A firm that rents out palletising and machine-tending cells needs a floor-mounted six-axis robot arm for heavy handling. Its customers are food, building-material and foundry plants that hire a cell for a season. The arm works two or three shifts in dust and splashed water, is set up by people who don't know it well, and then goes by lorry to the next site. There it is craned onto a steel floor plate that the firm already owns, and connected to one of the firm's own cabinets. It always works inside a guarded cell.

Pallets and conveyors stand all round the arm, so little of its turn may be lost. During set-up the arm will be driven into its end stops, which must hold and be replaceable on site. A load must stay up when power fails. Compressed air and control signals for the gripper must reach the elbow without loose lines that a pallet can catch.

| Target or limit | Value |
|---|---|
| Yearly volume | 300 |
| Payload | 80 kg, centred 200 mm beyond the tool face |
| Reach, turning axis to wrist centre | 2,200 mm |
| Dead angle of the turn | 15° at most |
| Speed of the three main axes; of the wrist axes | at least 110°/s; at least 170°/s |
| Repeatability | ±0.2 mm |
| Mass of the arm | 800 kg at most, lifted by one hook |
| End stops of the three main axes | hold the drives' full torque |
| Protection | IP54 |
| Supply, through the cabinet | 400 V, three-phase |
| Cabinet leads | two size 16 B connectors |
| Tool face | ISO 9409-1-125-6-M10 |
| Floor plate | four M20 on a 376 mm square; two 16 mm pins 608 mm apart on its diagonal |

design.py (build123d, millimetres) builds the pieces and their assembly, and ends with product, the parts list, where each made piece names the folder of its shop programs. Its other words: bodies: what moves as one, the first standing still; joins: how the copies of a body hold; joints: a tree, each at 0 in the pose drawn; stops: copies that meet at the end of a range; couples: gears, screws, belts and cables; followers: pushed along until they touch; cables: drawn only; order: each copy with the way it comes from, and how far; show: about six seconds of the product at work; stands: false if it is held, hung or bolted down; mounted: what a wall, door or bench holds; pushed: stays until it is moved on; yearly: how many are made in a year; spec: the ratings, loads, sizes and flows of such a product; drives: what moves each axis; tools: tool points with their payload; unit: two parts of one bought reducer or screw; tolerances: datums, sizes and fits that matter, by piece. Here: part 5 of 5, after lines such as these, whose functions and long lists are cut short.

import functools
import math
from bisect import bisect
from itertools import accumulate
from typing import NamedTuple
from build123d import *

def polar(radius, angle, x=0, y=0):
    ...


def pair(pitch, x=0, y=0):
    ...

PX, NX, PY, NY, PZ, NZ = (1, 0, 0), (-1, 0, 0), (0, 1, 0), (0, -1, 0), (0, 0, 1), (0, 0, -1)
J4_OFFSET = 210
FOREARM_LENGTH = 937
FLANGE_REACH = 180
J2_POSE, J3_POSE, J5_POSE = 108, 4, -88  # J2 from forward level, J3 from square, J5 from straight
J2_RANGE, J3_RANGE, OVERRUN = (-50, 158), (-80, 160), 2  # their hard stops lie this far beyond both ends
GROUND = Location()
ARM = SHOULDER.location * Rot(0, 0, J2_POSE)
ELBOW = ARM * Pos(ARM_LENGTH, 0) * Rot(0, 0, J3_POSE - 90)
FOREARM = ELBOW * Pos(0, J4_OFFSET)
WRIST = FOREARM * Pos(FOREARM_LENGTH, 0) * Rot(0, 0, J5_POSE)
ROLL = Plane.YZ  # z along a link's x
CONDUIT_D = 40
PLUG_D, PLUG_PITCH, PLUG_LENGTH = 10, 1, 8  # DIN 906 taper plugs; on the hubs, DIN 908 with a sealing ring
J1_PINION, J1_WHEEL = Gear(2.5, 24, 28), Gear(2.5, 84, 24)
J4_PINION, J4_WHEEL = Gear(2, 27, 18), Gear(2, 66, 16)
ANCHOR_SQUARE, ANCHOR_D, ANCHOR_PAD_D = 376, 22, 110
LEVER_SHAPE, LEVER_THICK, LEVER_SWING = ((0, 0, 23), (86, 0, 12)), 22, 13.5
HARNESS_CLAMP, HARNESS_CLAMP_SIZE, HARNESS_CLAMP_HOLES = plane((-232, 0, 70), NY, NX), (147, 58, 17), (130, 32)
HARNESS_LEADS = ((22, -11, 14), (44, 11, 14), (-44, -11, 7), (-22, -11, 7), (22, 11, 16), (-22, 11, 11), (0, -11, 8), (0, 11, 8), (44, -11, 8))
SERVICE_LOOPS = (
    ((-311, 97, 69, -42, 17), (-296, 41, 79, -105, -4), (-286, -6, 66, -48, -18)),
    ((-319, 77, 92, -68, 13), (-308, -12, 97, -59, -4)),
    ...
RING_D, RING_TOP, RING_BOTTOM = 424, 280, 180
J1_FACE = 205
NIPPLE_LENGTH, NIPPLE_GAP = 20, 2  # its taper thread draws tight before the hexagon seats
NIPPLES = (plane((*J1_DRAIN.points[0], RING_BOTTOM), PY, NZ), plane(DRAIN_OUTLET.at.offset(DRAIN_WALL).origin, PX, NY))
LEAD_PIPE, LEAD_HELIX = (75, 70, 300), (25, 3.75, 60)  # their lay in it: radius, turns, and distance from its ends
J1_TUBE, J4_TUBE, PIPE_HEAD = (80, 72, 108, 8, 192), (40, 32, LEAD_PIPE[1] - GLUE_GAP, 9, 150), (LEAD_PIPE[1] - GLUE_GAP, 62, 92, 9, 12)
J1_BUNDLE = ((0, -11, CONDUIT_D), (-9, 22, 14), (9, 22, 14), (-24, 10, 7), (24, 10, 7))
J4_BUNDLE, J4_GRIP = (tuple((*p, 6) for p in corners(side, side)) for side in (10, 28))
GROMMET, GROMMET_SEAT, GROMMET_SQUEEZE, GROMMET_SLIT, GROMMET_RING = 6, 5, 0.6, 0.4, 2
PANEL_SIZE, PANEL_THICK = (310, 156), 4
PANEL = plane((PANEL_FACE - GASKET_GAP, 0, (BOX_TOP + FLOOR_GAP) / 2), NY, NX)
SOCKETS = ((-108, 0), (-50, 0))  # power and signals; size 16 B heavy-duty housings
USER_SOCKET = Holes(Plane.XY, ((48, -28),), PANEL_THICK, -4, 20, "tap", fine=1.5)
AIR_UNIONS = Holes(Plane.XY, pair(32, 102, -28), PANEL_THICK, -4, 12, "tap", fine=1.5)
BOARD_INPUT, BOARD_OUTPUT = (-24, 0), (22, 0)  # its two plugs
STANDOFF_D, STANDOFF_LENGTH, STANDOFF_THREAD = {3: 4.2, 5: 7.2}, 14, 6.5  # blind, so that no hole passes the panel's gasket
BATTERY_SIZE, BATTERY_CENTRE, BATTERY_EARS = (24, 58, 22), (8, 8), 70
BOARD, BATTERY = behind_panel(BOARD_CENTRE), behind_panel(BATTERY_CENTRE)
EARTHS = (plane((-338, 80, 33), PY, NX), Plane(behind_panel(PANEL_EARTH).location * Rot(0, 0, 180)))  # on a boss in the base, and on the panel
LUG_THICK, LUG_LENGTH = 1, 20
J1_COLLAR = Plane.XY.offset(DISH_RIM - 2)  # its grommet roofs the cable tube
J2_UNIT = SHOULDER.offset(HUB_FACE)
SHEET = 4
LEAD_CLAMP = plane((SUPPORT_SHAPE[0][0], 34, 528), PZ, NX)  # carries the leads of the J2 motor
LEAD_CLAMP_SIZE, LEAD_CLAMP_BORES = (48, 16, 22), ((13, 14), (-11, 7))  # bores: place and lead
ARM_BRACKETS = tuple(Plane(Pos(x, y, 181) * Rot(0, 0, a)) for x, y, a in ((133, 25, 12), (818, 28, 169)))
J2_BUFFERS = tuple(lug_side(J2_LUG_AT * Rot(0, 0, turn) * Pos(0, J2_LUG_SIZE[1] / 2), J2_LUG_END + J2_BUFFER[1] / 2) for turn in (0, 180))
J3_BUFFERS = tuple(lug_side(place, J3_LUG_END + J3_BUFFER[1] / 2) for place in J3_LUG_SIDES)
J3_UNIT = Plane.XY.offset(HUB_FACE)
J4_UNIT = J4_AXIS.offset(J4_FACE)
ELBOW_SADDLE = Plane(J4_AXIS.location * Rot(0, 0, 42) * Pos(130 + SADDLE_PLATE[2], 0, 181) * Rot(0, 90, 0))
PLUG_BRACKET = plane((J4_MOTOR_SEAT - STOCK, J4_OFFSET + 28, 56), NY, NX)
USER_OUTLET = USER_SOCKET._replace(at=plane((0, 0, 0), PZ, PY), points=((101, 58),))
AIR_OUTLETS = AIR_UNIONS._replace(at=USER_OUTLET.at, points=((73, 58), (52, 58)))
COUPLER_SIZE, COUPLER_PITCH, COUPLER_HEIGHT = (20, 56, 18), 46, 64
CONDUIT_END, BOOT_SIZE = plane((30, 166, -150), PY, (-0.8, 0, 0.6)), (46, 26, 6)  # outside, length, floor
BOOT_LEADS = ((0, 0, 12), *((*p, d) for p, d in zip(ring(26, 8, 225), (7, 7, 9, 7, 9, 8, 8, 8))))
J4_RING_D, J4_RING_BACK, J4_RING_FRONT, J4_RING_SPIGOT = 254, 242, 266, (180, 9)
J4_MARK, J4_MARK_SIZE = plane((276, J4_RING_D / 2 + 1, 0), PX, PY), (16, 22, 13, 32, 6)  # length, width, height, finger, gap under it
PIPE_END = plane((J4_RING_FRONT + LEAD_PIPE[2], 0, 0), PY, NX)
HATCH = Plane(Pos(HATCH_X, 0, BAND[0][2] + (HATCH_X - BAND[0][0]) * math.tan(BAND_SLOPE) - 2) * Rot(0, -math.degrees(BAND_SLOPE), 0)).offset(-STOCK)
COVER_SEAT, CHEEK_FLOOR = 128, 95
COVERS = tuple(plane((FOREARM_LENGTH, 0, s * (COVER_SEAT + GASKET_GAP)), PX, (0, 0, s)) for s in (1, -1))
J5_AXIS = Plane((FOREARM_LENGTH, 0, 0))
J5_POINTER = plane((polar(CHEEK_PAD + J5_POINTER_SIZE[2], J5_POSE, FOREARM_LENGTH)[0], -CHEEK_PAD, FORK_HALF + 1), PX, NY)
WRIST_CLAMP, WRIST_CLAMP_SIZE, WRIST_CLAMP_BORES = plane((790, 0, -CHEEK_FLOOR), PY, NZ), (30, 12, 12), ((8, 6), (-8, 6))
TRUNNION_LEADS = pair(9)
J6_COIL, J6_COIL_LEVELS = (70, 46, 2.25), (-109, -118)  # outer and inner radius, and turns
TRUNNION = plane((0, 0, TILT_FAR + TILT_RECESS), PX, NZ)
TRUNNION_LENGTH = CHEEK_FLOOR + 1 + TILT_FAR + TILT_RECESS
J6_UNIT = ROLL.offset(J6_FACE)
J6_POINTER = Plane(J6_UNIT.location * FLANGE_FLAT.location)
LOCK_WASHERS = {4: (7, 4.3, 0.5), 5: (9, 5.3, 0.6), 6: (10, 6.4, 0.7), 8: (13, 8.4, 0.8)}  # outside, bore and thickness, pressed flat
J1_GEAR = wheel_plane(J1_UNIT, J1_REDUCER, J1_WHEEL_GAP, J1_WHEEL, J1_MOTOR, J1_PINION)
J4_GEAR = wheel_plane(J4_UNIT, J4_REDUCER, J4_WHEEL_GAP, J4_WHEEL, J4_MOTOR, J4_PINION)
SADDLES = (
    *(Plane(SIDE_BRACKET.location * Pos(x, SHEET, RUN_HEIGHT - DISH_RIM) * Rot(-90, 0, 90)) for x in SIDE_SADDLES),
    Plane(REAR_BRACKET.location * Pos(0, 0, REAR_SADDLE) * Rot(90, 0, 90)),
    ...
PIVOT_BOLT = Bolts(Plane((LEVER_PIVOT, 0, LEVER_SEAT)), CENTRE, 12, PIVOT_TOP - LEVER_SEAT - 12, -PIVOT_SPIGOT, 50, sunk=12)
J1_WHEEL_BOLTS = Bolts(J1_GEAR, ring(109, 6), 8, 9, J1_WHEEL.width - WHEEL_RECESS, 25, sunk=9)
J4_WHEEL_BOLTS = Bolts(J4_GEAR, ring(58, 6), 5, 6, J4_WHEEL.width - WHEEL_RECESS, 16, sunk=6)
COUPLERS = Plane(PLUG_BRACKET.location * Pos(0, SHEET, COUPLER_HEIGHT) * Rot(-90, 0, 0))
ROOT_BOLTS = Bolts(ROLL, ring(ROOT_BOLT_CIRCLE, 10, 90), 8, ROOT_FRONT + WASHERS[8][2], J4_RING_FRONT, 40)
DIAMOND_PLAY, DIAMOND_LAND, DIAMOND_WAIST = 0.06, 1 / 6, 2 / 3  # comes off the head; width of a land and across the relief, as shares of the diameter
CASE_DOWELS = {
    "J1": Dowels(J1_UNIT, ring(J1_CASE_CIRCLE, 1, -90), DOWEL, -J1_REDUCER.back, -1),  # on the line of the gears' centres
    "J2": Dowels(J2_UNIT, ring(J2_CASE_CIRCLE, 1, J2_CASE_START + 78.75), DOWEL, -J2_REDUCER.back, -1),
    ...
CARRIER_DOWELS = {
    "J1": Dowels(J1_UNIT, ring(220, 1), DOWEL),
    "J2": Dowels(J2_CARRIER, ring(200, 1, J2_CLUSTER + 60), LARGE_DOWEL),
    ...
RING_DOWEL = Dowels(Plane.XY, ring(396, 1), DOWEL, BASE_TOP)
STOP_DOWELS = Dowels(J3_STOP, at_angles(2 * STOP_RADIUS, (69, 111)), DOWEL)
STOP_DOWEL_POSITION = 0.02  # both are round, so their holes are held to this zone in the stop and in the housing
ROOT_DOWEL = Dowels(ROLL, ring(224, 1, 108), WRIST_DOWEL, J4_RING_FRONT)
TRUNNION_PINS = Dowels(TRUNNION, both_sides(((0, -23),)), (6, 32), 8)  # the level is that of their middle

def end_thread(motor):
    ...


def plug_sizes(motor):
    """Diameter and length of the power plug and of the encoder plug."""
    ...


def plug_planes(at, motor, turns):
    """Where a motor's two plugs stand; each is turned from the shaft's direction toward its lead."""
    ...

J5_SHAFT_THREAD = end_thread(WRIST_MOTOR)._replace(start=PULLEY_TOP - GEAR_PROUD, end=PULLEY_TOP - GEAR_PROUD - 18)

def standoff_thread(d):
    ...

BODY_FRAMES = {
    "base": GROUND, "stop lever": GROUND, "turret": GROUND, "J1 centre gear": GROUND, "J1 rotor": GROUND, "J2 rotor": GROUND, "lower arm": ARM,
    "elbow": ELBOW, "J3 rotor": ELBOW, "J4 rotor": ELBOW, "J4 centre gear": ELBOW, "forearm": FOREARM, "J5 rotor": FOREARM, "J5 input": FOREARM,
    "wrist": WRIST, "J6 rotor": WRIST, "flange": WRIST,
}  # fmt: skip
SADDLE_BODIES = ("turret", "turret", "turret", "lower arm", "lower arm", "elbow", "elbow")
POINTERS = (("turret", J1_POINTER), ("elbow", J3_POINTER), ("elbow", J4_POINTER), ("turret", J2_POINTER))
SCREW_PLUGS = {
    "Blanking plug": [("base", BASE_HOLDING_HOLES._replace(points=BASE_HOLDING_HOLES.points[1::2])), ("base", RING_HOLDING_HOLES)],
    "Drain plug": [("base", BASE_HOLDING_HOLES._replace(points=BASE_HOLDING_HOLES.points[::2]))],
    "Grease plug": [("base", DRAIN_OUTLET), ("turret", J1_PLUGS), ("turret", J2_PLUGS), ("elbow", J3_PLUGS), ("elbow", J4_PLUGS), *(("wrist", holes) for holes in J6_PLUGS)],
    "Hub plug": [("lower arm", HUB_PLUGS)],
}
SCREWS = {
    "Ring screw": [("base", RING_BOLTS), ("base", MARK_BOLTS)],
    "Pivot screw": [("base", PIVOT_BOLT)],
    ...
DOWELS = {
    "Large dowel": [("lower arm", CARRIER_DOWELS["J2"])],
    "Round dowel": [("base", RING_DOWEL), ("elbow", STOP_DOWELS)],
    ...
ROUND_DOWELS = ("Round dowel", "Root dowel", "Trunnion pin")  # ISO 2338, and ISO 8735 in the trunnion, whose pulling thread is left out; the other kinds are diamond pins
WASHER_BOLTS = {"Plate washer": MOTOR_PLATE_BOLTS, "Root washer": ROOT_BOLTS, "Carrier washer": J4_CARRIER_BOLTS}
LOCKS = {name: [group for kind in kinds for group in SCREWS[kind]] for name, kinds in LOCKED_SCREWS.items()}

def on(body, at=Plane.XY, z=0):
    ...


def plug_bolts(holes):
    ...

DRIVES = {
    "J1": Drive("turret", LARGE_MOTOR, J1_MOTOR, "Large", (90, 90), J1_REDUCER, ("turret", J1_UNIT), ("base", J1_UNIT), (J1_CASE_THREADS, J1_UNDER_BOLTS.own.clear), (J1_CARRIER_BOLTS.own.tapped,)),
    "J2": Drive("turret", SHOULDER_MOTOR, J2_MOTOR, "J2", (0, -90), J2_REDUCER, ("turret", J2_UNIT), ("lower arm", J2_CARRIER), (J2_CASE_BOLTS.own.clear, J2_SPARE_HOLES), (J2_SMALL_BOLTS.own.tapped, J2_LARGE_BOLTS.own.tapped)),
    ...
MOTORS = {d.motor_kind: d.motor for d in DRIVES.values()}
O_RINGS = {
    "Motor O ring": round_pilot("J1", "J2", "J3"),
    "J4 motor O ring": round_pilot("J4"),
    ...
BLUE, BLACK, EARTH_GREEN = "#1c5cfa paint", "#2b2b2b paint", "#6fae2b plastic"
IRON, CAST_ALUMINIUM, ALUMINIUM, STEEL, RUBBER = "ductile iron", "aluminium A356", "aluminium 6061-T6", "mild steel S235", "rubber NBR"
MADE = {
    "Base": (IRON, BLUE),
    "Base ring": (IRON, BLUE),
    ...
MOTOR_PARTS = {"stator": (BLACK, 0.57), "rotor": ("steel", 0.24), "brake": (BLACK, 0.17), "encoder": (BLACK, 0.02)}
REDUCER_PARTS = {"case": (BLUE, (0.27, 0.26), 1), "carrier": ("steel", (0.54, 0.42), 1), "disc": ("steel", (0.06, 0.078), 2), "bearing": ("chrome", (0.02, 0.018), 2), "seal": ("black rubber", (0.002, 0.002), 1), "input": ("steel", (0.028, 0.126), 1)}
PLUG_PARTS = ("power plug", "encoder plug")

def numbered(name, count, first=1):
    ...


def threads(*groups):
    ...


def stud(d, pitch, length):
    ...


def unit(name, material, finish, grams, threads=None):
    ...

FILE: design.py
def list_pieces():
    pieces = {name: {"folder": name.lower().replace(" ", "_"), "material": material, "finish": finish} for name, (material, finish) in MADE.items()}
    for kind, motor in MOTORS.items():
        for part, (finish, share) in MOTOR_PARTS.items():
            pieces[f"{kind} motor {part}"] = unit(motor.name, "steel", finish, 1000 * motor.kg * share, threads(end_thread(motor)) if part == "rotor" else None)
        for part, (d, length) in zip(PLUG_PARTS, plug_sizes(motor)):
            pieces[f"{kind} motor {part}"] = unit(motor.name, "aluminium A380", "nickel" if kind in ("Large", "J2") else BLACK, d * d * length / 450)
    for axis, d in DRIVES.items():
        sleeve = {"J1": (J1_WHEEL_BOLTS.own.tapped,), "J4": (J4_WHEEL_BOLTS.own.tapped,), "J5": (J5_SHAFT_THREAD,)}.get(axis, ())
        for part, (finish, share, _) in REDUCER_PARTS.items():
            holes = {"case": d.case_holes, "carrier": d.carrier_holes, "input": sleeve}.get(part, ())
            pieces[f"{axis} reducer {part}"] = unit(d.reducer.name, "steel", finish, 1000 * d.reducer.kg * share["hollow" in d.reducer.name], threads(*holes))
    for name, (size, _) in O_RINGS.items():
        pieces[name] = {"bought": f"ORING {size.bore:g}x{size.cord:g}", "material": RUBBER}
    for name, ((_, b), *_) in SCREWS.items():
        pieces[name] = {"bought": f"{b.standard} M{b.d}x{b.length}", "finish": "zinc steel"}
    for name, ((_, pins), *_) in DOWELS.items():
        d, length = pins.size
        diamond = unit(f"diamond locating pin {d} x {length}, hardened and ground, shank p6, head {d - DIAMOND_PLAY:g}", "steel", "steel", d * d * length / 215)
        pieces[name] = {"bought": f"ISO2338 {d}x{length}", "finish": "steel"} if name in ROUND_DOWELS else diamond
    for name, b in WASHER_BOLTS.items():
        pieces[name] = {"bought": f"ISO7089 M{b.d}", "finish": "zinc steel"}
    for name, ((_, b), *_) in LOCKS.items():
        outside, inside, thickness = LOCK_WASHERS[b.d]
        pieces[name] = unit(f"serrated conical lock washer M{b.d}, {outside} x {inside} x {thickness}", "spring steel", "zinc steel", (outside**2 - inside**2) * thickness / 160)
    bearing, housing = "ball bearing 6912-2RS, 60 x 85 x 13", "heavy-duty multipole connector, size 16 B bulkhead housing with lever, IP65"
    power, signals = f"{housing}, modular insert 12 x 40 A + 6 x 16 A + earth, 500 V", f"{housing}, insert 72 x 10 A, 250 V, with coding pins"
    return pieces | {
        "J1 tube seal": unit("lip seal DIN 3760 A 80 x 100 x 10 NBR", RUBBER, "black rubber", 38),
        "J4 tube seal": unit("lip seal DIN 3760 A 40 x 52 x 7 NBR", RUBBER, "black rubber", 9),
        "Trunnion seal": unit("lip seal G 70 x 78 x 5 NBR", RUBBER, "black rubber", 8),
        "Trunnion pin": unit("hardened parallel pin ISO 8735 6 x 32, with internal thread M4 for pulling", "steel", "steel", 6.5),
        "J5 bearing outer ring": unit(bearing, "bearing steel 100Cr6", "chrome", 100),
        "J5 bearing inner ring": unit(bearing, "bearing steel 100Cr6", "chrome", 95),
        "Belt": unit("toothed belt HTD 700-5M-15", "rubber CR", "black rubber", 40),
        "Peg sleeve": unit("polyurethane tube 40 x 34, 66 long, 90 Shore A", "TPU", "#2b2b2b plastic", 28),
        "J2 buffer": unit("stop buffer 48 x 48 x 15, polyurethane 95 Shore A on a steel back", "TPU", "#2b2b2b plastic", 98),
        "J3 buffer": unit("stop buffer 20 x 38 x 12, polyurethane 95 Shore A on a steel back", "TPU", "#2b2b2b plastic", 24),
        "Saddle": unit("conduit saddle 40, double band", "stainless steel 304", "stainless steel", 20),
        **{name: unit("taper screw plug DIN 906 M10x1", "steel", "zinc steel", 4, stud(PLUG_D, PLUG_PITCH, PLUG_LENGTH)) for name in ("Blanking plug", "Grease plug")},
        "Hub plug": unit("screw plug DIN 908 M10x1 with captive sealing ring", "steel", "zinc steel", 7, stud(PLUG_D, PLUG_PITCH, PLUG_LENGTH)),
        "Drain plug": unit("taper screw plug M10x1 with sintered drain and breather filter, IP55", "brass C360", "nickel", 4, stud(PLUG_D, PLUG_PITCH, PLUG_LENGTH)),
        "Hose nipple": unit("push-in fitting for 10 mm hose, M10x1 taper", "brass C360", "nickel", 16, stud(PLUG_D, PLUG_PITCH, PLUG_LENGTH)),
        "Socket": unit(power, "aluminium A380", "aluminium", 260),
        "Signal socket": unit(signals, "aluminium A380", "aluminium", 240),
        "Socket lever": unit(power, "PC", "black plastic", 24),
        "Signal socket lever": unit(signals, "PC", "black plastic", 24),
        "Socket gasket": unit("flange gasket for a size 16 B housing, NBR", RUBBER, "black rubber", 6),
        "Lead clamp": unit("split twin cable clamp for 14 and 7 mm, PP", "PP", "black plastic", 10),
        "Wrist clamp": unit("split twin cable clamp for 2 x 6 mm, PP", "PP", "black plastic", 3),
        "Harness clamp": unit("split cable entry frame 147 x 58 with ten strain-relief inserts for 2 to 16 mm, PA6", "PA6", "black plastic", 130),
        "Trunnion grommet": unit("split cable grommet for a 32 mm hole, 2 x 6 mm, NBR", RUBBER, "black rubber", 11),
        "Conduit boot": unit("multi-hole sealing end cap for 40 mm conduit, NBR", RUBBER, "black rubber", 18),
        "User socket": unit("circular signal socket M23, 12 poles, 60 V, M20x1.5 bulkhead", "brass C360", "nickel", 60, stud(USER_SOCKET.d, USER_SOCKET.fine, PANEL_THICK + 10)),
        "Air union": unit("push-in bulkhead union 8 mm, M12x1.5, 10 bar", "brass C360", "nickel", 22, stud(AIR_UNIONS.d, AIR_UNIONS.fine, PANEL_THICK + 10)),
        "Coupler": unit("sealed multipole plug and socket with strain relief, key A, 12 poles, 600 V 13 A, IP67", "PA6", "white plastic", 30),
        "Signal coupler": unit("sealed and screened multipole plug and socket with strain relief, key B, 12 poles, 60 V, IP67", "PA6", "white plastic", 30),
        "Standoff": unit(f"blind self-clinching standoff M3 x {STANDOFF_LENGTH}", "steel", "zinc steel", 1, threads(standoff_thread(3))),
        "Earth standoff": unit(f"blind self-clinching standoff M5 x {STANDOFF_LENGTH}", "steel", "zinc steel", 3, threads(standoff_thread(5))),
        "Toothed washer": unit("serrated lock washer DIN 6798 A 5.3", "spring steel", "zinc steel", 0.3),
        "Earth lug": unit("ring cable lug DIN 46234 5-6", "copper", "tin", 2),
        "Battery": unit("lithium battery 3.6 V 3.4 Ah, one ER17505 primary cell in a closed holder with lead and plug", "ABS", "black plastic", 40),
    }


def copy_groups(name, groups):
    """Body, pattern and copies of each group of a kind of screw, plug or dowel."""
    firsts = accumulate((len(pattern.points) for _, pattern in groups), initial=1)
    return [(body, pattern, numbered(name, len(pattern.points), first)) for (body, pattern), first in zip(groups, firsts)]


def screw_groups(name):
    return copy_groups(name, SCREWS[name])


def plug_groups(name):
    return copy_groups(name, [(body, plug_bolts(holes)) for body, holes in SCREW_PLUGS[name]])


def dowel_groups():
    return [group for name, groups in DOWELS.items() for group in copy_groups(name, groups)]


def lock_groups():
    return [group for name, groups in LOCKS.items() for group in copy_groups(name, groups)]


def dowel_joins():
    """Each dowel is driven into the piece that brings it to its joint."""
    hosts = [(RING_DOWEL, "Base-1"), (STOP_DOWELS, "Elbow housing-1"), (ROOT_DOWEL, "J4 ring-1"), (TRUNNION_PINS, "Trunnion-1")]
    hosts += [(pins, f"{axis} reducer {part}-1") for part, table in (("case", CASE_DOWELS), ("carrier", CARRIER_DOWELS)) for axis, pins in table.items()]
    return [[copy, host, "press"] for _, pins, copies in dowel_groups() for seated, host in hosts if seated is pins for copy in copies]


def close_holes(holes):
    """The tolerances of reamed holes that must lie true to each other."""
    middles = [holes.at.from_local_coords((*p, (holes.start + holes.end) / 2)) for p in holes.points]
    return {"features": [{"at": [round(v, 3) for v in middle], "d": holes.d, "size": "H7", "position": STOP_DOWEL_POSITION} for middle in middles]}


def washer_copies(name):
    return numbered(name, len(WASHER_BOLTS[name].points))


def motor_copy(axis, part):
    kind = DRIVES[axis].motor_kind
    return f"{kind} motor {part}-{[a for a, d in DRIVES.items() if d.motor_kind == kind].index(axis) + 1}"


def motor_copies(axis):
    return [motor_copy(axis, part) for part in (*MOTOR_PARTS, *PLUG_PARTS)]


def reducer_copies(axis, *parts):
    return [copy for part in parts or REDUCER_PARTS for copy in numbered(f"{axis} reducer {part}", REDUCER_PARTS[part][2])]


def ones(*names):
    return [name if name[-1].isdigit() else f"{name}-1" for name in names]


INPUT_BODIES = {"J1": "J1 centre gear", "J2": "J2 rotor", "J3": "J3 rotor", "J4": "J4 centre gear", "J5": "J5 input", "J6": "J6 rotor"}


def list_bodies():
    bodies = {name: [] for name in BODY_FRAMES} | {
        "base": ones("Base"),
        "stop lever": ones("Stop lever"),
        "turret": ones("Turret", "Stop peg", "Peg sleeve", "J1 grommet", "J1 grommet ring", "J1 tube seal", "Side bracket", "Rear bracket", "Lead clamp"),
        "J1 centre gear": ones("J1 centre gear"),
        "J1 rotor": ones("J1 pinion", "J1 end washer"),
        "lower arm": ones("Lower arm") + [copy for name in ("Arm bracket", "J2 buffer", "J3 buffer") for copy in numbered(name, 2)],
        "elbow": ones("Elbow housing", "J3 stop", "J4 tube seal", "Plug bracket", "Saddle plate", "Conduit boot", "Coupler", "Signal coupler", "User socket-2", "Air union-3", "Air union-4", "Rear bracket-2"),
        "J4 centre gear": ones("J4 centre gear"),
        "J4 rotor": ones("J4 pinion", "J4 end washer"),
        "forearm": ones("Forearm", "J4 ring", "J4 cable tube", "Lead pipe", "Pipe head", "J4 grommet", "J4 grommet ring", "J4 mark", "Hatch", "Hatch gasket", "Motor plate", "Belt", "J5 bearing outer ring", "Bearing retainer", "Trunnion seal")
        + [*numbered("Side cover", 2), *numbered("Cover gasket", 2), *ones("J5 pointer", "Wrist clamp"), *(copy for name in WASHER_BOLTS for copy in washer_copies(name))],
        "J5 rotor": ones("Motor pulley", "Pulley flange-1"),
        "J5 input": ones("Driven pulley", "Pulley flange-2"),
        "wrist": ones("Tilt housing", "Trunnion", "Trunnion grommet", "Wrist cap", "Cap gasket", "J5 bearing inner ring"),
        "flange": ones("Tool flange", "J6 pointer"),
    }
    for axis, d in DRIVES.items():
        bodies[d.parent] += [copy for copy in motor_copies(axis) if "rotor" not in copy]
        bodies[f"{axis} rotor"].append(motor_copy(axis, "rotor"))
        # A main bearing is one ring that stays with the case, and the discs ride with the carrier without their orbit
        bodies[d.case[0]] += reducer_copies(axis, "case", "bearing", "seal")
        bodies[d.carrier[0]] += reducer_copies(axis, "carrier", "disc")
        bodies[INPUT_BODIES[axis]] += reducer_copies(axis, "input")
    for body, _, names in [*(group for name in SCREW_PLUGS for group in plug_groups(name)), *(group for name in SCREWS for group in screw_groups(name)), *dowel_groups(), *lock_groups()]:
        bodies[body] += names
    for name, (_, seats) in O_RINGS.items():
        for k, (body, _) in enumerate(seats, 1):
            bodies[body].append(f"{name}-{k}")
    for k, body in enumerate(SADDLE_BODIES, 1):
        bodies[body].append(f"Saddle-{k}")
    for k, (body, _) in enumerate(POINTERS, 1):
        bodies[body].append(f"Pointer-{k}")
    return bodies


def spot(place, point=(0, 0, 0)):
    return [round(v, 4) for v in (place * Pos(*point)).position]


def heading(place, way=PZ):
    return [round(v, 6) for v in ((place * Pos(*way)).position - place.position).normalized()]


def hinge(name, parent, child, place, **more):
    return {"name": name, "type": "hinge", "on": parent, "moves": child, "at": spot(place), "axis": heading(place), **more}


def put(names, place, way=PZ, travel=60):
    """Fits copies from one side; way is given in the coordinates of place."""
    return {"put": [n if n[0] == "@" else ones(n)[0] for n in ([names] if isinstance(names, str) else names)], "from": heading(place, way), "travel": travel}


def along(name, place, *moves):
    """Fits a copy by several straight moves, listed from its seat outward."""
    return {"put": [name], "path": [[round(v, 3) for v in (place * Pos(*move)).position - place.position] for move in moves]}


def drive_in(groups, lift=0):
    return [put(names, BODY_FRAMES[body] * b.places[0], travel=b.length + b.sunk + 2 + lift) for body, b, names in groups]


def tighten(name, *which, lift=0):
    """Screws that lie behind a rim come in over it, by lift higher; lock washers go in ahead of their screws."""
    groups = [screw_groups(name)[k] for k in which] if which else screw_groups(name)
    return drive_in([*(locks for locks in lock_groups() if any(locks[1] is b for _, b, _ in groups)), *groups], lift)


def plug_up(name, *which):
    return drive_in([plug_groups(name)[k] for k in which])


def pin(pins):
    """Presses dowels into the piece that is there."""
    body, _, names = next(group for group in dowel_groups() if group[1] is pins)
    return put(names, on(body, pins.at), (0, 0, pins.way), 2 * pins.size[1])


def lay_ring(name, k=0):
    """Lays an O-ring onto its face."""
    return put(f"{name}-{k + 1}", on(*O_RINGS[name][1][k]), travel=80)


def stretch_on(name):
    return {"put": ones(name), "in_place": "opened"}


def group(name, *steps):
    return {"group": name, "steps": [s for step in steps for s in (step if isinstance(step, list) else [step])]}


def reducer_group(axis, *more):
    """The input gears of J2, J3 and J6 are screwed to their motors on the bench and go in and out with them; here they come with their unit."""
    pins = [pin(CASE_DOWELS[axis]), pin(CARRIER_DOWELS[axis])]
    return group(f"{axis} reducer", {"put": reducer_copies(axis)}, stretch_on(f"{axis} pilot O ring"), lay_ring(f"{axis} carrier O ring"), pins, *more)


def motor_group(axis, *more):
    return group(f"{axis} motor", {"put": motor_copies(axis)}, *more)


def list_order():
    m = {axis: on(d.parent, d.motor_at) for axis, d in DRIVES.items()}
    r = {axis: on(*d.case) for axis, d in DRIVES.items()}
    panel, saddles = on("base", PANEL), [on(*place) for place in zip(SADDLE_BODIES, SADDLES)]
    saddle = lambda k: [put(f"Saddle-{k + 1}", saddles[k], travel=20), *tighten("Saddle screw", k)]
    pointer = lambda k: [put(f"Pointer-{k + 1}", on(*POINTERS[k]), travel=20), *tighten("Pointer screw", k)]
    earth = lambda k: [*(put(f"{name}-{k + 1}", on("base", EARTHS[k])) for name in ("Toothed washer", "Earth lug")), *tighten("Earth screw", k)]
    buffers = lambda name, planes: [*(put(f"{name}-{k}", on("lower arm", at), travel=30) for k, at in enumerate(planes, 1)), *tighten(f"{name} screw")]
    nipple = lambda k: put(f"Hose nipple-{k + 1}", on("base", NIPPLES[k]), travel=30)
    steps = [
        # The J1 reducer goes into the turret on a bench, from both sides of its flange
        reducer_group("J1", put("J1 centre gear", r["J1"], NZ), tighten("J1 gear screw")),
        group("peg", {"put": ["Stop peg-1"]}, put("Peg sleeve", GROUND, travel=110)),
        group(
            "turret", {"put": ["Turret-1"]}, put("J1 tube seal", GROUND, NZ, 130), put("@peg", GROUND, NZ), tighten("Peg screw"), pointer(0), plug_up("Grease plug", 1, 2),
            put("@J1 reducer", GROUND, NZ, 130), tighten("J1 lower case screw"), tighten("J1 long case screw"), tighten("J1 case screw", lift=50),
        ),
        # The base stands on a trestle while the turret is screwed on through its floor; the leads of the base are laid before the cover closes it
        group("base ring", {"put": ["Base ring-1"]}, stretch_on("Base O ring"), plug_up("Blanking plug", 1), nipple(0)),
        group("J1 tube", {"put": ["J1 cable tube-1"]}, put("Tube liner", GROUND, NZ, 220), stretch_on("J1 tube O ring")),
        group(
            "base", {"put": ["Base-1"]}, plug_up("Blanking plug", 0), plug_up("Drain plug", 0), plug_up("Grease plug", 0), nipple(1), pin(RING_DOWEL),
            put("@base ring", GROUND, travel=130), put("J1 mark", GROUND), tighten("Ring screw"), put("Stop lever", GROUND), put("Lever pivot", GROUND), tighten("Pivot screw"),
            put("@turret", GROUND, travel=140), tighten("J1 carrier screw", lift=190), put("@J1 tube", GROUND, NZ, 390), tighten("J1 tube screw", lift=180),
            put("Harness clamp", panel, travel=180), tighten("Harness clamp screw", lift=150), put("Base gasket", GROUND, NZ), put("Base cover", GROUND, NZ), tighten("Base cover screw"),
        ),
        {"put": ["@base"]},
        # The J1 and J2 drives
        motor_group("J1", lay_ring("Motor O ring"), put("J1 pinion", m["J1"]), put("J1 end washer", m["J1"]), tighten("J1 pinion screw")),
        put("@J1 motor", GROUND, travel=420), tighten("Large motor screw", 0),
        reducer_group("J2", lay_ring("Port O ring")), put("@J2 reducer", r["J2"], travel=200), tighten("J2 case screw"),
        motor_group("J2", lay_ring("Motor O ring", 1)), put("@J2 motor", m["J2"], NZ, 260), tighten("Large motor screw", 1), tighten("Draw screw", 0),
        pointer(3), put("Side bracket", GROUND), put("Rear bracket", GROUND), tighten("Bracket screw", 0, 1),
        # Lower arm
        group("lower arm", {"put": ["Lower arm-1"]}, buffers("J2 buffer", J2_BUFFERS), buffers("J3 buffer", J3_BUFFERS)),
        put("@lower arm", ARM, travel=120), tighten("J2 hub screw"), tighten("Large hub screw", 0), plug_up("Hub plug", 0),
        # Elbow, built on a bench
        reducer_group("J3", lay_ring("Port O ring", 1)), reducer_group("J4", put("J4 centre gear", r["J4"], NZ), tighten("J4 gear screw")),
        motor_group("J3", lay_ring("Motor O ring", 2)),
        motor_group("J4", lay_ring("J4 motor O ring"), put("J4 pinion", m["J4"]), put("J4 end washer", m["J4"]), tighten("J4 pinion screw")),
        group("plug bracket", {"put": ["Plug bracket-1"]}, put(["User socket-2", *numbered("Air union", 2, 3)], ELBOW)),
        group("J4 ring", {"put": ["J4 ring-1"]}, pin(ROOT_DOWEL)),
        group("J4 tube", {"put": ["J4 cable tube-1"]}, stretch_on("J4 tube O ring")),
        group(
            "elbow", {"put": ["Elbow housing-1"]}, plug_up("Grease plug", 3, 4),
            put("@J3 reducer", ELBOW, travel=200), tighten("J3 case screw"), put("@J3 motor", m["J3"], NZ, 160), tighten("Large motor screw", 2), tighten("Draw screw", 1),
            pin(STOP_DOWELS), put("J3 stop", ELBOW), tighten("Stop screw"), pointer(1), pointer(2), put("Rear bracket-2", ELBOW, NZ), tighten("Bracket screw", 4),
            put("@J4 reducer", r["J4"], travel=140), tighten("J4 case screw"),
            put("@J4 ring", r["J4"]), put(washer_copies("Carrier washer"), r["J4"]), tighten("J4 carrier screw"), stretch_on("Root O ring"),
            put("@J4 tube", r["J4"], travel=170), tighten("J4 tube screw"), put("J4 tube seal", r["J4"], NZ, 140), put("@J4 motor", m["J4"], NZ, 180), tighten("J4 motor screw"),
            put("@plug bracket", r["J4"], NZ, 140), tighten("Plug bracket screw"), put(["Coupler", "Signal coupler"], r["J4"], NZ, 140), tighten("Board screw", 2),
            put("Lead pipe", r["J4"]), put("Pipe head", r["J4"]), put("J4 grommet", r["J4"]), put("J4 grommet ring", r["J4"]), tighten("J4 grommet screw"),
        ),
        put("@elbow", ARM, NZ, 320), tighten("J3 hub screw"), tighten("Large hub screw", 1),
        [along(f"Arm bracket-{k}", on("lower arm", at), (0, 0, 3), (-25, 0, 0), (0, 0, 130)) for k, at in enumerate(ARM_BRACKETS, 1)], tighten("Bracket screw", 2, 3),
        # Tilt housing with the J6 drive
        reducer_group("J6"), motor_group("J6", lay_ring("J6 motor O ring")),
        group(
            "wrist", {"put": ["Tilt housing-1"]}, put("@J6 reducer", r["J6"], travel=130), tighten("J6 case screw"), put("@J6 motor", m["J6"], NZ, 140), tighten("J6 motor screw"),
            tighten("J6 draw screw"), put("Tool flange", r["J6"]), tighten("Flange screw"), put("J6 pointer", on("flange", J6_POINTER)), tighten("Pointer screw", 5), plug_up("Grease plug", 5, 6),
        ),
        # Forearm with the J5 drive
        reducer_group("J5"),
        motor_group("J5", put("Motor plate", m["J5"]), tighten("J5 motor screw"), put("Motor pulley", m["J5"])),
        group("trunnion", {"put": ["Trunnion-1"]}, put(["J5 bearing outer ring", "J5 bearing inner ring"], FOREARM, NZ), stretch_on("Trunnion O ring")),
        group(
            "forearm", {"put": ["Forearm-1"]}, put("Trunnion seal", FOREARM, NZ), put("@wrist", FOREARM, PX, 200),
            put("@J5 reducer", FOREARM, travel=90), tighten("J5 case screw"), tighten("J5 carrier screw"),
            put("@trunnion", FOREARM, NZ, 80), tighten("Trunnion screw"), pin(TRUNNION_PINS), put("Bearing retainer", FOREARM, NZ), tighten("Retainer screw"),
            put("@J5 motor", FOREARM, travel=210), put("Driven pulley", FOREARM), put("Belt", FOREARM), put(washer_copies("Plate washer"), FOREARM), tighten("Motor plate screw"),
            put(numbered("Pulley flange", 2), FOREARM), tighten("Pulley screw"), put("J4 mark", on("forearm", J4_MARK)), tighten("Mark screw"),
            put("J5 pointer", on("forearm", J5_POINTER), travel=20), tighten("Pointer screw", 4),
        ),
        put("@forearm", FOREARM, PX, LEAD_PIPE[2] + 40),
        *([along(f"{name}-{k}", on("forearm", ROLL), (0, 0, lift), (x, y, 0)) for k, (x, y) in enumerate(ROOT_BOLTS.points, 1)] for name, lift in (("Root washer", 3), ("Root screw", ROOT_BOLTS.length + 2))),
        # The wrist leads went into their pipe before its grommet; the rest of the harness is pulled now, and grommets, saddles, cap, covers and panel close it in
        put("J1 grommet", GROUND, travel=320), put("J1 grommet ring", GROUND, travel=320), tighten("J1 grommet screw", lift=100),
        put("Trunnion grommet", FOREARM, NZ), put("Wrist clamp", FOREARM, NZ), tighten("Wrist clamp screw"),
        {"put": ["Conduit boot-1"], "in_place": "threaded"}, put("Saddle plate", on("elbow", ELBOW_SADDLE)),
        *(saddle(k) for k in range(len(SADDLES))), along("Lead clamp-1", on("turret", LEAD_CLAMP), (0, 0, 3), (0, -12, 0), (0, 0, 20), (300, 0, 0)), tighten("Clamp screw"),
        put("Cap gasket", r["J6"], NZ, 100), put("Wrist cap", r["J6"], NZ, 100), tighten("Cap screw"),
        *([put(f"Cover gasket-{k}", on("forearm", at)), put(f"Side cover-{k}", on("forearm", at))] for k, at in enumerate(COVERS, 1)), tighten("Cover screw"),
        put("Hatch gasket", on("forearm", HATCH)), put("Hatch", on("forearm", HATCH)), tighten("Hatch screw"),
        group(
            "panel", {"put": ["Connector panel-1"]}, put([*numbered("Standoff", 6), "Earth standoff"], panel), put(numbered("Socket gasket", 2), panel),
            [put([name, f"{name} lever"], panel) for name in ("Socket", "Signal socket")], tighten("Socket screw"),
            put(["User socket", *numbered("Air union", 2)], panel), put(["Battery board", "Battery"], panel, NZ), tighten("Board screw", 0, 1), earth(1),
        ),
        earth(0), put("Panel gasket", panel), put("@panel", panel), tighten("Panel screw"),
    ]  # fmt: skip
    return group("robot", *steps)["steps"]


def lead(d, *runs, finish="black rubber"):
    """A cable through runs (body, (x, y, z, heading), ...), each in the coordinates of its body."""
    return {"d": d, "finish": finish, "through": [[body, spot(BODY_FRAMES[body], p[:3]), heading(BODY_FRAMES[body], p[3])] for body, *points in runs for p in points]}


def stop(at, point, way):
    """A point of a cable and its heading, from a plane's coordinates."""
    return *at.from_local_coords(point), tuple(at.from_local_coords(way) - at.origin)


def into_plug(axis, which):
    d = DRIVES[axis]
    across, length = plug_sizes(d.motor)[which]
    return stop(plug_planes(d.motor_at, d.motor, d.plug_turns)[which], (0.8 * across, 0, length - across / 2), NX)


def from_panel(point, shift=0, depth=10, lean=0):
    return stop(PANEL, (point[0], point[1] + shift, -depth), (lean, 0, -1))


def clamped(at, size, bore):
    """Where a lead enters and leaves a twin clamp."""
    return [stop(at, (bore[0], side * size[1] / 2, size[2] / 2), PY) for side in (-1, 1)]


def into_lug(k):
    return stop(EARTHS[k], (LUG_LENGTH, 0, LUG_THICK + 2.8), NX)


CONDUIT_START = (*J1_BUNDLE[0][:2], J1_COLLAR.origin.Z - 20)


def from_boot(k, *way):
    return lead(BOOT_LEADS[k][2], ("elbow", *(stop(CONDUIT_END, (*BOOT_LEADS[k][:2], z), PZ) for z in (-BOOT_SIZE[1], 0)), *way), finish="blue plastic" if k > 6 else "black rubber")


def through_j1(k, radius, z, place, *top):
    """Through its service loop and the harness clamp, round the base's barrel and up the lined tube. Over 1.1 m lie free between clamp and grommet, so J1 twists a lead by 160 degrees a metre at most."""
    slack = [(*point, (*polar(1, way), math.tan(math.radians(climb)))) for *point, way, climb in SERVICE_LOOPS[k]]
    held = [stop(HARNESS_CLAMP, (*HARNESS_LEADS[k][:2], level), NZ) for level in (HARNESS_CLAMP_SIZE[2], 0)]
    loop = [(*polar(share * radius, angle), z, (*polar(1, angle - 90 - inward), 0)) for angle, share, inward in ((115, 1, 0), (35, 1, 0), (-45, 1, 0), (-130, 0.75, 48))]
    gathered = min(1, 19 / math.hypot(*place))
    return ("base", *slack, *held, *loop, (gathered * place[0], gathered * place[1], RING_BOTTOM - 10, PZ)), ("turret", *((*place, level, PZ) for level in (CONDUIT_START[2], *top)))


def in_conduit(angle):
    return polar(11, angle, *CONDUIT_START[:2])

def list_cables():
    """All leads are robot cable, for 180 degrees of twist a metre."""
    (power, signals), r, axis, wrist = SOCKETS, CONDUIT_D / 2, J4_OFFSET, FOREARM_LENGTH
    # The conduit begins on the turret, so J1 does not work it. Across J2 it bows outward: 405 between the saddles, of which the arm takes 385 at most
    conduit = lead(
        CONDUIT_D,
        (
            "turret", (*CONDUIT_START, PZ), (*CONDUIT_START[:2], 500, PZ), (-62, -4, 566, (-1, 0.2, 0)), (-154, 14, 518, (-0.8, 0, -0.6)), stop(SADDLES[2], (0, 0, r), NY),
            stop(SADDLES[0], (0, 0, r), PY), stop(SADDLES[1], (0, 0, r), PY), (225, -295, 497, (0.68, -0.23, 0.69)),
        ),
        ("lower arm", (19, 17, 266, (0.74, -0.24, -0.63)), stop(ARM_BRACKETS[0], (0, 0, SHEET + r), PX), (490, 60, 210, PX), stop(ARM_BRACKETS[1], (0, 0, SHEET + r), NX)),
        (
            "elbow", (60, 80, 215, (0.55, 0.83, -0.1)), stop(ELBOW_SADDLE, (0, 0, r), NY), (181, axis + 153, -60, NZ),
            *(stop(SADDLES[6], (0, y, r), NY) for y in (12, -12)), *(stop(CONDUIT_END, (0, 0, -z), PZ) for z in BOOT_SIZE[1:]),
        ),
        finish="black plastic",
    )  # fmt: skip
    # From the panel: leads of J1 and J2 beside the conduit, and those that the conduit takes to the elbow
    beside = [place[:2] for place in J1_BUNDLE[1:]]
    held = [clamped(LEAD_CLAMP, LEAD_CLAMP_SIZE, bore) for bore in LEAD_CLAMP_BORES]
    base = [
        lead(14, ("base", from_panel(power, -22, 16, -0.2)), *through_j1(0, 172, 30, beside[0], 470), ("turret", (-70, 28, 580, (-0.9, 0, 0.3)), (-125, 43, 591, (-0.7, 0.7, 0.1)), into_plug("J1", 0))),
        lead(14, ("base", from_panel(power, 0, 16, 0.3)), *through_j1(1, 172, 92, beside[1], 436), ("turret", (86, -20, 530, (0.8, 0.4, 0.4)), *held[0], (141, 160, 560, (0.2, 1, 0.2)), into_plug("J2", 0))),
        lead(7, ("base", from_panel(signals, -24, 16)), *through_j1(2, 188, 38, beside[2], 440), ("turret", (-12, 34, 590, (-0.3, 0.1, 1)), (-50, 44, 660, (-0.5, 0.5, 0.6)), into_plug("J1", 1))),
        lead(7, ("base", from_panel(signals, -10, 16)), *through_j1(3, 164, 50, beside[3], 450), ("turret", (80, -6, 508, (1, -0.05, 0.3)), *held[1], (145, 160, 536, (0.2, 1, 0.2)), (194, 404, 512, (0.4, 0.9, 0)), into_plug("J2", 1))),
        lead(16, ("base", from_panel(power, 22, 16, 0.3)), *through_j1(4, 190, 56, in_conduit(100))),
        lead(11, ("base", from_panel(signals, 8, 16, -0.8)), *through_j1(5, 186, 74, in_conduit(180))),
        lead(8, ("base", from_panel(USER_SOCKET.points[0])), *through_j1(6, 154, 58, in_conduit(250))),
        *(lead(8, ("base", from_panel(p)), *through_j1(7 + k, *lap, in_conduit(305 + 55 * k)), finish="blue plastic") for k, (p, lap) in enumerate(zip(AIR_UNIONS.points, ((190, 110), (126, 26))))),
        lead(3, ("base", stop(BATTERY, (4, -18, BATTERY_SIZE[2]), PZ), (-324, -36, 109, NY), stop(BOARD, (*BOARD_INPUT, 10), NZ))),
        lead(5, ("base", stop(BOARD, (*BOARD_OUTPUT, 10), PZ), (-312, -28, 128, PY), stop(PANEL, (signals[0], 28, -16), PZ))),
        lead(4, ("base", from_panel((power[0] - 12, -35), depth=16), (-315, 93, 34, (0.8, 0, -0.6)), (-302, 109, 22, (0, 1, -0.2)), (-329, 130, 25, (-0.9, -0.3, 0.3)), into_lug(0)), finish=EARTH_GREEN),
        lead(4, ("base", from_panel((power[0] + 12, -35), depth=16), (-326, 76, 45, NY), into_lug(1)), finish=EARTH_GREEN),
        lead(10, ("base", stop(NIPPLES[0], (0, 0, NIPPLE_LENGTH), PZ), (-50, 46, 110, (0.3, 0.9, 0)), stop(NIPPLES[1], (0, 0, NIPPLE_LENGTH), NZ)), finish="white plastic"),
    ]
    # From the conduit's boot: J3, J4, the couplers of the wrist leads, and the user outlets
    outlets = [stop(Plane(PLUG_BRACKET.location * h.at.location), (*p, -10), PZ) for h in (USER_OUTLET, AIR_OUTLETS) for p in h.points]
    couplers = [x for x, _ in pair(COUPLER_PITCH)]
    inlets = [stop(COUPLERS, (x, COUPLER_SIZE[1] / 2, 9), NY) for x in couplers]
    elbow = [
        from_boot(0, (-64, 161, -120, (-0.9, 0, -0.5)), (-90, 157, -185, (0.3, -0.1, -0.9)), into_plug("J3", 0)),
        from_boot(1, (-30, 140, -130, (-1, -0.2, -0.1)), (-98, 136, -215, (0, -0.3, -1)), (-60, 84, -276, (0.7, -0.6, -0.4)), into_plug("J3", 1)),
        from_boot(2, (-55, 186, -60, PZ), into_plug("J4", 1)),
        from_boot(3, (-20, 178, -40, PZ), into_plug("J4", 0)),
        from_boot(4, (26, 166, -70, (0.7, 0, 0.7)), (94, 160, 38, (0.2, 0.2, 1)), (104, 190, 62, (-0.2, 1, 0.1)), inlets[1]),
        from_boot(5, (26, 176, -70, (0.7, 0, 0.7)), (104, 160, -20, (0.3, -0.2, 0.9)), (101, 204, 74, (0, 1, 0.2)), (101, 238, 72, (0, 1, -0.1)), inlets[0]),
        *(from_boot(6 + k, (p[0], 180, -10, PZ), p) for k, p in enumerate(outlets)),
    ]
    # From the couplers through the J4 tube to J5, and on through the far cover and the trunnion to J6: the upper two feed the motors, the lower two the encoders
    def through_j4(k):
        """A lead lies free for 1.08 m from its coupler to the grommet, so J4 twists it by under 160 degrees a metre; its helix winds and unwinds in the pipe."""
        (y, z, _), (radius, turns, inset) = J4_BUNDLE[k], LEAD_HELIX
        x, rise = couplers[y < 0], (LEAD_PIPE[2] - 2 * inset) / turns
        quarters = round(4 * turns)
        lay = [(J4_RING_FRONT + inset + rise * q / 4, 120 + 90 * (k + q), rise / (2 * math.pi) * (1 if 0 < q < quarters else 2.5)) for q in range(quarters + 1)]
        helix = [(along, *polar(radius, angle), (advance, *polar(radius, angle + 90))) for along, angle, advance in lay]
        grip = [(PIPE_END.origin.X + level, *J4_GRIP[k][:2], PX) for level in (0, PIPE_HEAD[3] + GROMMET_RING)]
        return ("elbow", stop(COUPLERS, (x + z, -COUPLER_SIZE[1] / 2, 9), NY), (-12, axis + 12 - x / 2 - z, 36, NZ), (40, axis + y, z, PX), (110, axis + y, z, PX)), ("forearm", (J4_RING_FRONT, y, z, PX), *helix, *grip)

    def to_j6(k):
        """J5 winds the coil. A lead is clamped with the wrist straight and lies free for over 1.1 m, so that it twists by 115 degrees a metre at most; beyond the grommet it lies still."""
        bore, level, (outer, inner, turns) = WRIST_CLAMP_BORES[k], J6_COIL_LEVELS[k], J6_COIL
        quarters = round(4 * turns)
        coil = [(*polar(outer - (outer - inner) * q / quarters, 90 * (q - 1), wrist), level, (*polar(1, 90 * q + 2), 0)) for q in range(quarters + 1)]
        hook = (((50, 90, 0, 170), (26, 140, 12, 310)), ((48, 100, 4, 170), (38, 190, 14, 340)))[k]  # radius, angle, drop and heading
        dive = [(*polar(radius, angle, wrist), level - drop, (*polar(1, way), 0)) for radius, angle, drop, way in hook]
        inside = [stop(TRUNNION, (*TRUNNION_LEADS[k], z), NZ) for z in (TRUNNION_LENGTH + 2, 8)]
        return ("forearm", (636, bore[0], -56, (1, 0, -1)), (710, bore[0], -98, (1, 0, -0.1)), *clamped(WRIST_CLAMP, WRIST_CLAMP_SIZE, bore), *coil, *dive), ("wrist", *inside)

    forearm = [
        lead(6, *through_j4(0), ("forearm", (616, 18, 18, PX), into_plug("J5", 0))),
        lead(6, *through_j4(1), ("forearm", (634, -32, -2, (1, -0.1, -0.9)), into_plug("J5", 1))),
        lead(6, *through_j4(3), *to_j6(0), ("wrist", (-28, -18, -49, (-1, -0.3, 0)), into_plug("J6", 0))),
        lead(6, *through_j4(2), *to_j6(1), ("wrist", (-24, 14, -49, (-1, 0.3, 0)), (-72, 22, -46, NX), into_plug("J6", 1))),
    ]
    return [conduit, *base, *elbow, *forearm]


# Gearing in all, J1 to J6: 137.9, 144, 145, 79.4, 121.5 and 63 to 1
# Rated and peak torque at the joint in N m (the lower of motor x ratio x 0.8 to 0.88 and the reducer's own), and degrees a second
# Stretched level, with the centre of its 80 kg 200 beyond the flange, it asks 4,180 of J2, 1,552 of J3 and 310 of J5; the motors of J2 and J3 hold 5,870 and 2,350 for good
RATINGS = {"J1": (3100, 7750, 130), "J2": (4900, 11700, 125), "J3": (1570, 3920, 124), "J4": (385, 1150, 224), "J5": (320, 800, 190), "J6": (170, 510, 285)}
TOOL_POINT = spot(WRIST, (FLANGE_REACH, 0, 0))

product = {
    "name": "Six-axis heavy payload robot arm, 80 kg, 2,200 mm",
    "yearly": 300,
    "pieces": list_pieces(),
    "bodies": list_bodies(),
    "joins": [
        *([copy, "Connector panel-1", "press"] for copy in [*numbered("Standoff", 6), "Earth standoff-1"]),
        *dowel_joins(),
        ["Trunnion grommet-1", "Trunnion-1", "press"],
        ["Trunnion seal-1", "Forearm-1", "press"],
        ["J1 tube seal-1", "Turret-1", "press"],
        ["J4 tube seal-1", "Elbow housing-1", "press"],
        ["J5 bearing inner ring-1", "Trunnion-1", "press"],
        ["Tube liner-1", "J1 cable tube-1", "glue"],
        ["Lead pipe-1", "J4 cable tube-1", "glue"],
        ["Pipe head-1", "Lead pipe-1", "glue"],
    ],
    # The controller keeps all ranges, brakes before their ends, and keeps the arm off the floor; buffered hard stops lie 1 to 2 degrees beyond both ends of J1, J2 and J3
    # These bear the drives' peak torque and about 160, 170 and 60 J, or the loaded arm at a fifth of full speed, at which each zero is checked; a faster run yields them
    "joints": [
        hinge("J1", "base", "turret", Pos(0, 0, J1_FACE), range=[-175, 175]),
        hinge("J2", "turret", "lower arm", on("turret", J2_UNIT), range=[end - J2_POSE for end in J2_RANGE]),
        hinge("J3", "lower arm", "elbow", on("elbow", J3_UNIT), range=[end - J3_POSE for end in J3_RANGE]),
        hinge("J4", "elbow", "forearm", on("elbow", J4_UNIT), range=[-170, 170]),
        hinge("J5", "forearm", "wrist", on("forearm", J5_AXIS), range=[-123 - J5_POSE, 123 - J5_POSE]),
        hinge("J6", "wrist", "flange", on("wrist", J6_UNIT), range=[-360, 360]),
        *(hinge(f"{axis} rotor", d.parent, f"{axis} rotor", on(d.parent, d.motor_at)) for axis, d in DRIVES.items()),
        hinge("J1 centre gear", "turret", "J1 centre gear", on("turret", J1_GEAR)),
        hinge("J4 centre gear", "elbow", "J4 centre gear", on("elbow", J4_GEAR)),
        hinge("J5 input", "forearm", "J5 input", on("forearm", J5_AXIS, CHEEK_FLOOR)),
        hinge("stop lever", "base", "stop lever", on("base", PIVOT_BOLT.at), range=[-LEVER_SWING, LEVER_SWING]),
    ],
    "couples": [
        # Seen from its case, a reducer's input turns as its carrier does; at J3 the case is what moves, and at J1 also, with the input's axis turned over
        *({"follows": INPUT_BODIES[axis], "drive": axis, "ratio": d.reducer.ratio * (-1 if axis == "J3" else 1), "between": reducer_copies(axis, "input", "carrier"), "unit": True} for axis, d in DRIVES.items()),
        {"follows": "J1 rotor", "drive": "J1 centre gear", "ratio": -J1_WHEEL.teeth / J1_PINION.teeth, "between": ones("J1 pinion", "J1 centre gear")},
        {"follows": "J4 rotor", "drive": "J4 centre gear", "ratio": -J4_WHEEL.teeth / J4_PINION.teeth, "between": ones("J4 pinion", "J4 centre gear")},
        {"follows": "J5 rotor", "drive": "J5 input", "between": ones("Motor pulley", "Driven pulley"), "belt": "Belt-1"},
    ],
    "followers": [{"joint": "stop lever", "between": ones("Stop lever", "Peg sleeve"), "pushed": True}],
    "stops": [{"joint": "stop lever", "at": s * LEVER_SWING, "between": ones("Stop lever", "Base")} for s in (-1, 1)],
    "drives": [{"joint": axis, "by": [motor_copy(axis, "stator"), motor_copy(axis, "rotor")], "rated": rated, "peak": peak, "speed": speed, "brake": True} for axis, (rated, peak, speed) in RATINGS.items()],
    "tools": [{"on": "Tool flange-1", "at": TOOL_POINT, "payload_kg": 80}],
    # The cabinet is left out; the leads end at the two sockets of the connector panel.
    # Motor rails, from the cabinet's six servo drives on 3 x 400 V, through Socket-1 (rated and peak current):
    #   J1, 5.5 kW, 14 A and 35 A, and J2, 7.5 kW, 20 A and 40 A, 4 x 2.5 mm2, each on its own 14 mm lead; J3, 3 kW, 8 A and 20 A, 4 x 1.5 mm2, conduit, then 12 mm lead;
    #   J4, 1.8 kW, 4.5 A and 13.5 A, 4 x 1 mm2, conduit, then 9 mm lead; J5 and J6, 1 kW, 2.7 A and 8 A, 4 x 0.5 mm2, conduit, 9 mm lead, Coupler-1, then 6 mm leads.
    #   The phases of J1 to J4 take its twelve 40 A contacts, those of J5 and J6 its six for 16 A, and earth its frame; the cabinet's breaker and drives protect every rail.
    # Brakes: 24 V, 5.5 A in all, from the cabinet's brake outputs, through 12 contacts of Signal socket-1, on a screened pair in each motor's power lead; springs apply them.
    # Encoders: 5 V, 0.15 A each, with a serial pair to each drive, through 42 contacts of Signal socket-1 and screened leads of their own; those of J5 and J6 pass Signal coupler-1.
    #   The two sockets, like the two couplers, have different inserts and keys, so no plug fits the other's.
    # Earth: from Socket-1 to the base and to the panel, each on its own screw; each motor's earth core bonds the link that it is bolted to.
    #   The lower arm carries only sheathed leads in the plastic conduit.
    # Backup: 3.6 V from the battery through the fuse, the diode and six resistors of the battery board, on the 5 mm lead to Signal socket-1 and on to each encoder.
    #   The battery is changed with the cabinet isolated: the board's 1 F capacitor keeps the counts for half an hour.
    # User lines: 24 V 2 A with ten signal cores, and two air hoses for 8 bar, from the panel through the conduit to the outlets behind the elbow.
    # Stop: the buttons on pendant and cabinet open two safety channels, which cut the drives' contactors and the brake rail.
    "cables": list_cables(),
    "tolerances": {"J3 stop": close_holes(STOP_DOWELS.own.holes(1)), "Elbow housing": close_holes(STOP_DOWELS.holes(-1))},
    "order": list_order(),
    "show": [
        {"move": {"J1": -60, "J2": -48, "J3": 6, "J5": 18, "J6": 60}, "seconds": 1.3},
        {"move": {"J2": -10, "J3": 10, "J5": -20}, "seconds": 0.8},
        {"move": {"J1": 115, "J4": 90, "J5": 110, "J6": -120}, "seconds": 1.8},
        {"move": {"J2": -62, "J3": 24, "J4": 0, "J5": 14, "J6": -180}, "seconds": 1.2},
        {"move": {"J1": 0, "J2": 0, "J3": 0, "J5": 0, "J6": 0}, "seconds": 1.4},
    ],
    # It is bolted down inside a guarded cell, as nothing on the arm keeps hands from its joints
    "stands": False,
    "mounted": ["Base-1"],
    "spec": {"grams": 713000, "ip": 54, "volts": 400, "mates": [["Tool flange-1", "PCD 125"], ["Base-1", f"holes {ANCHOR_SQUARE}"]]},
}
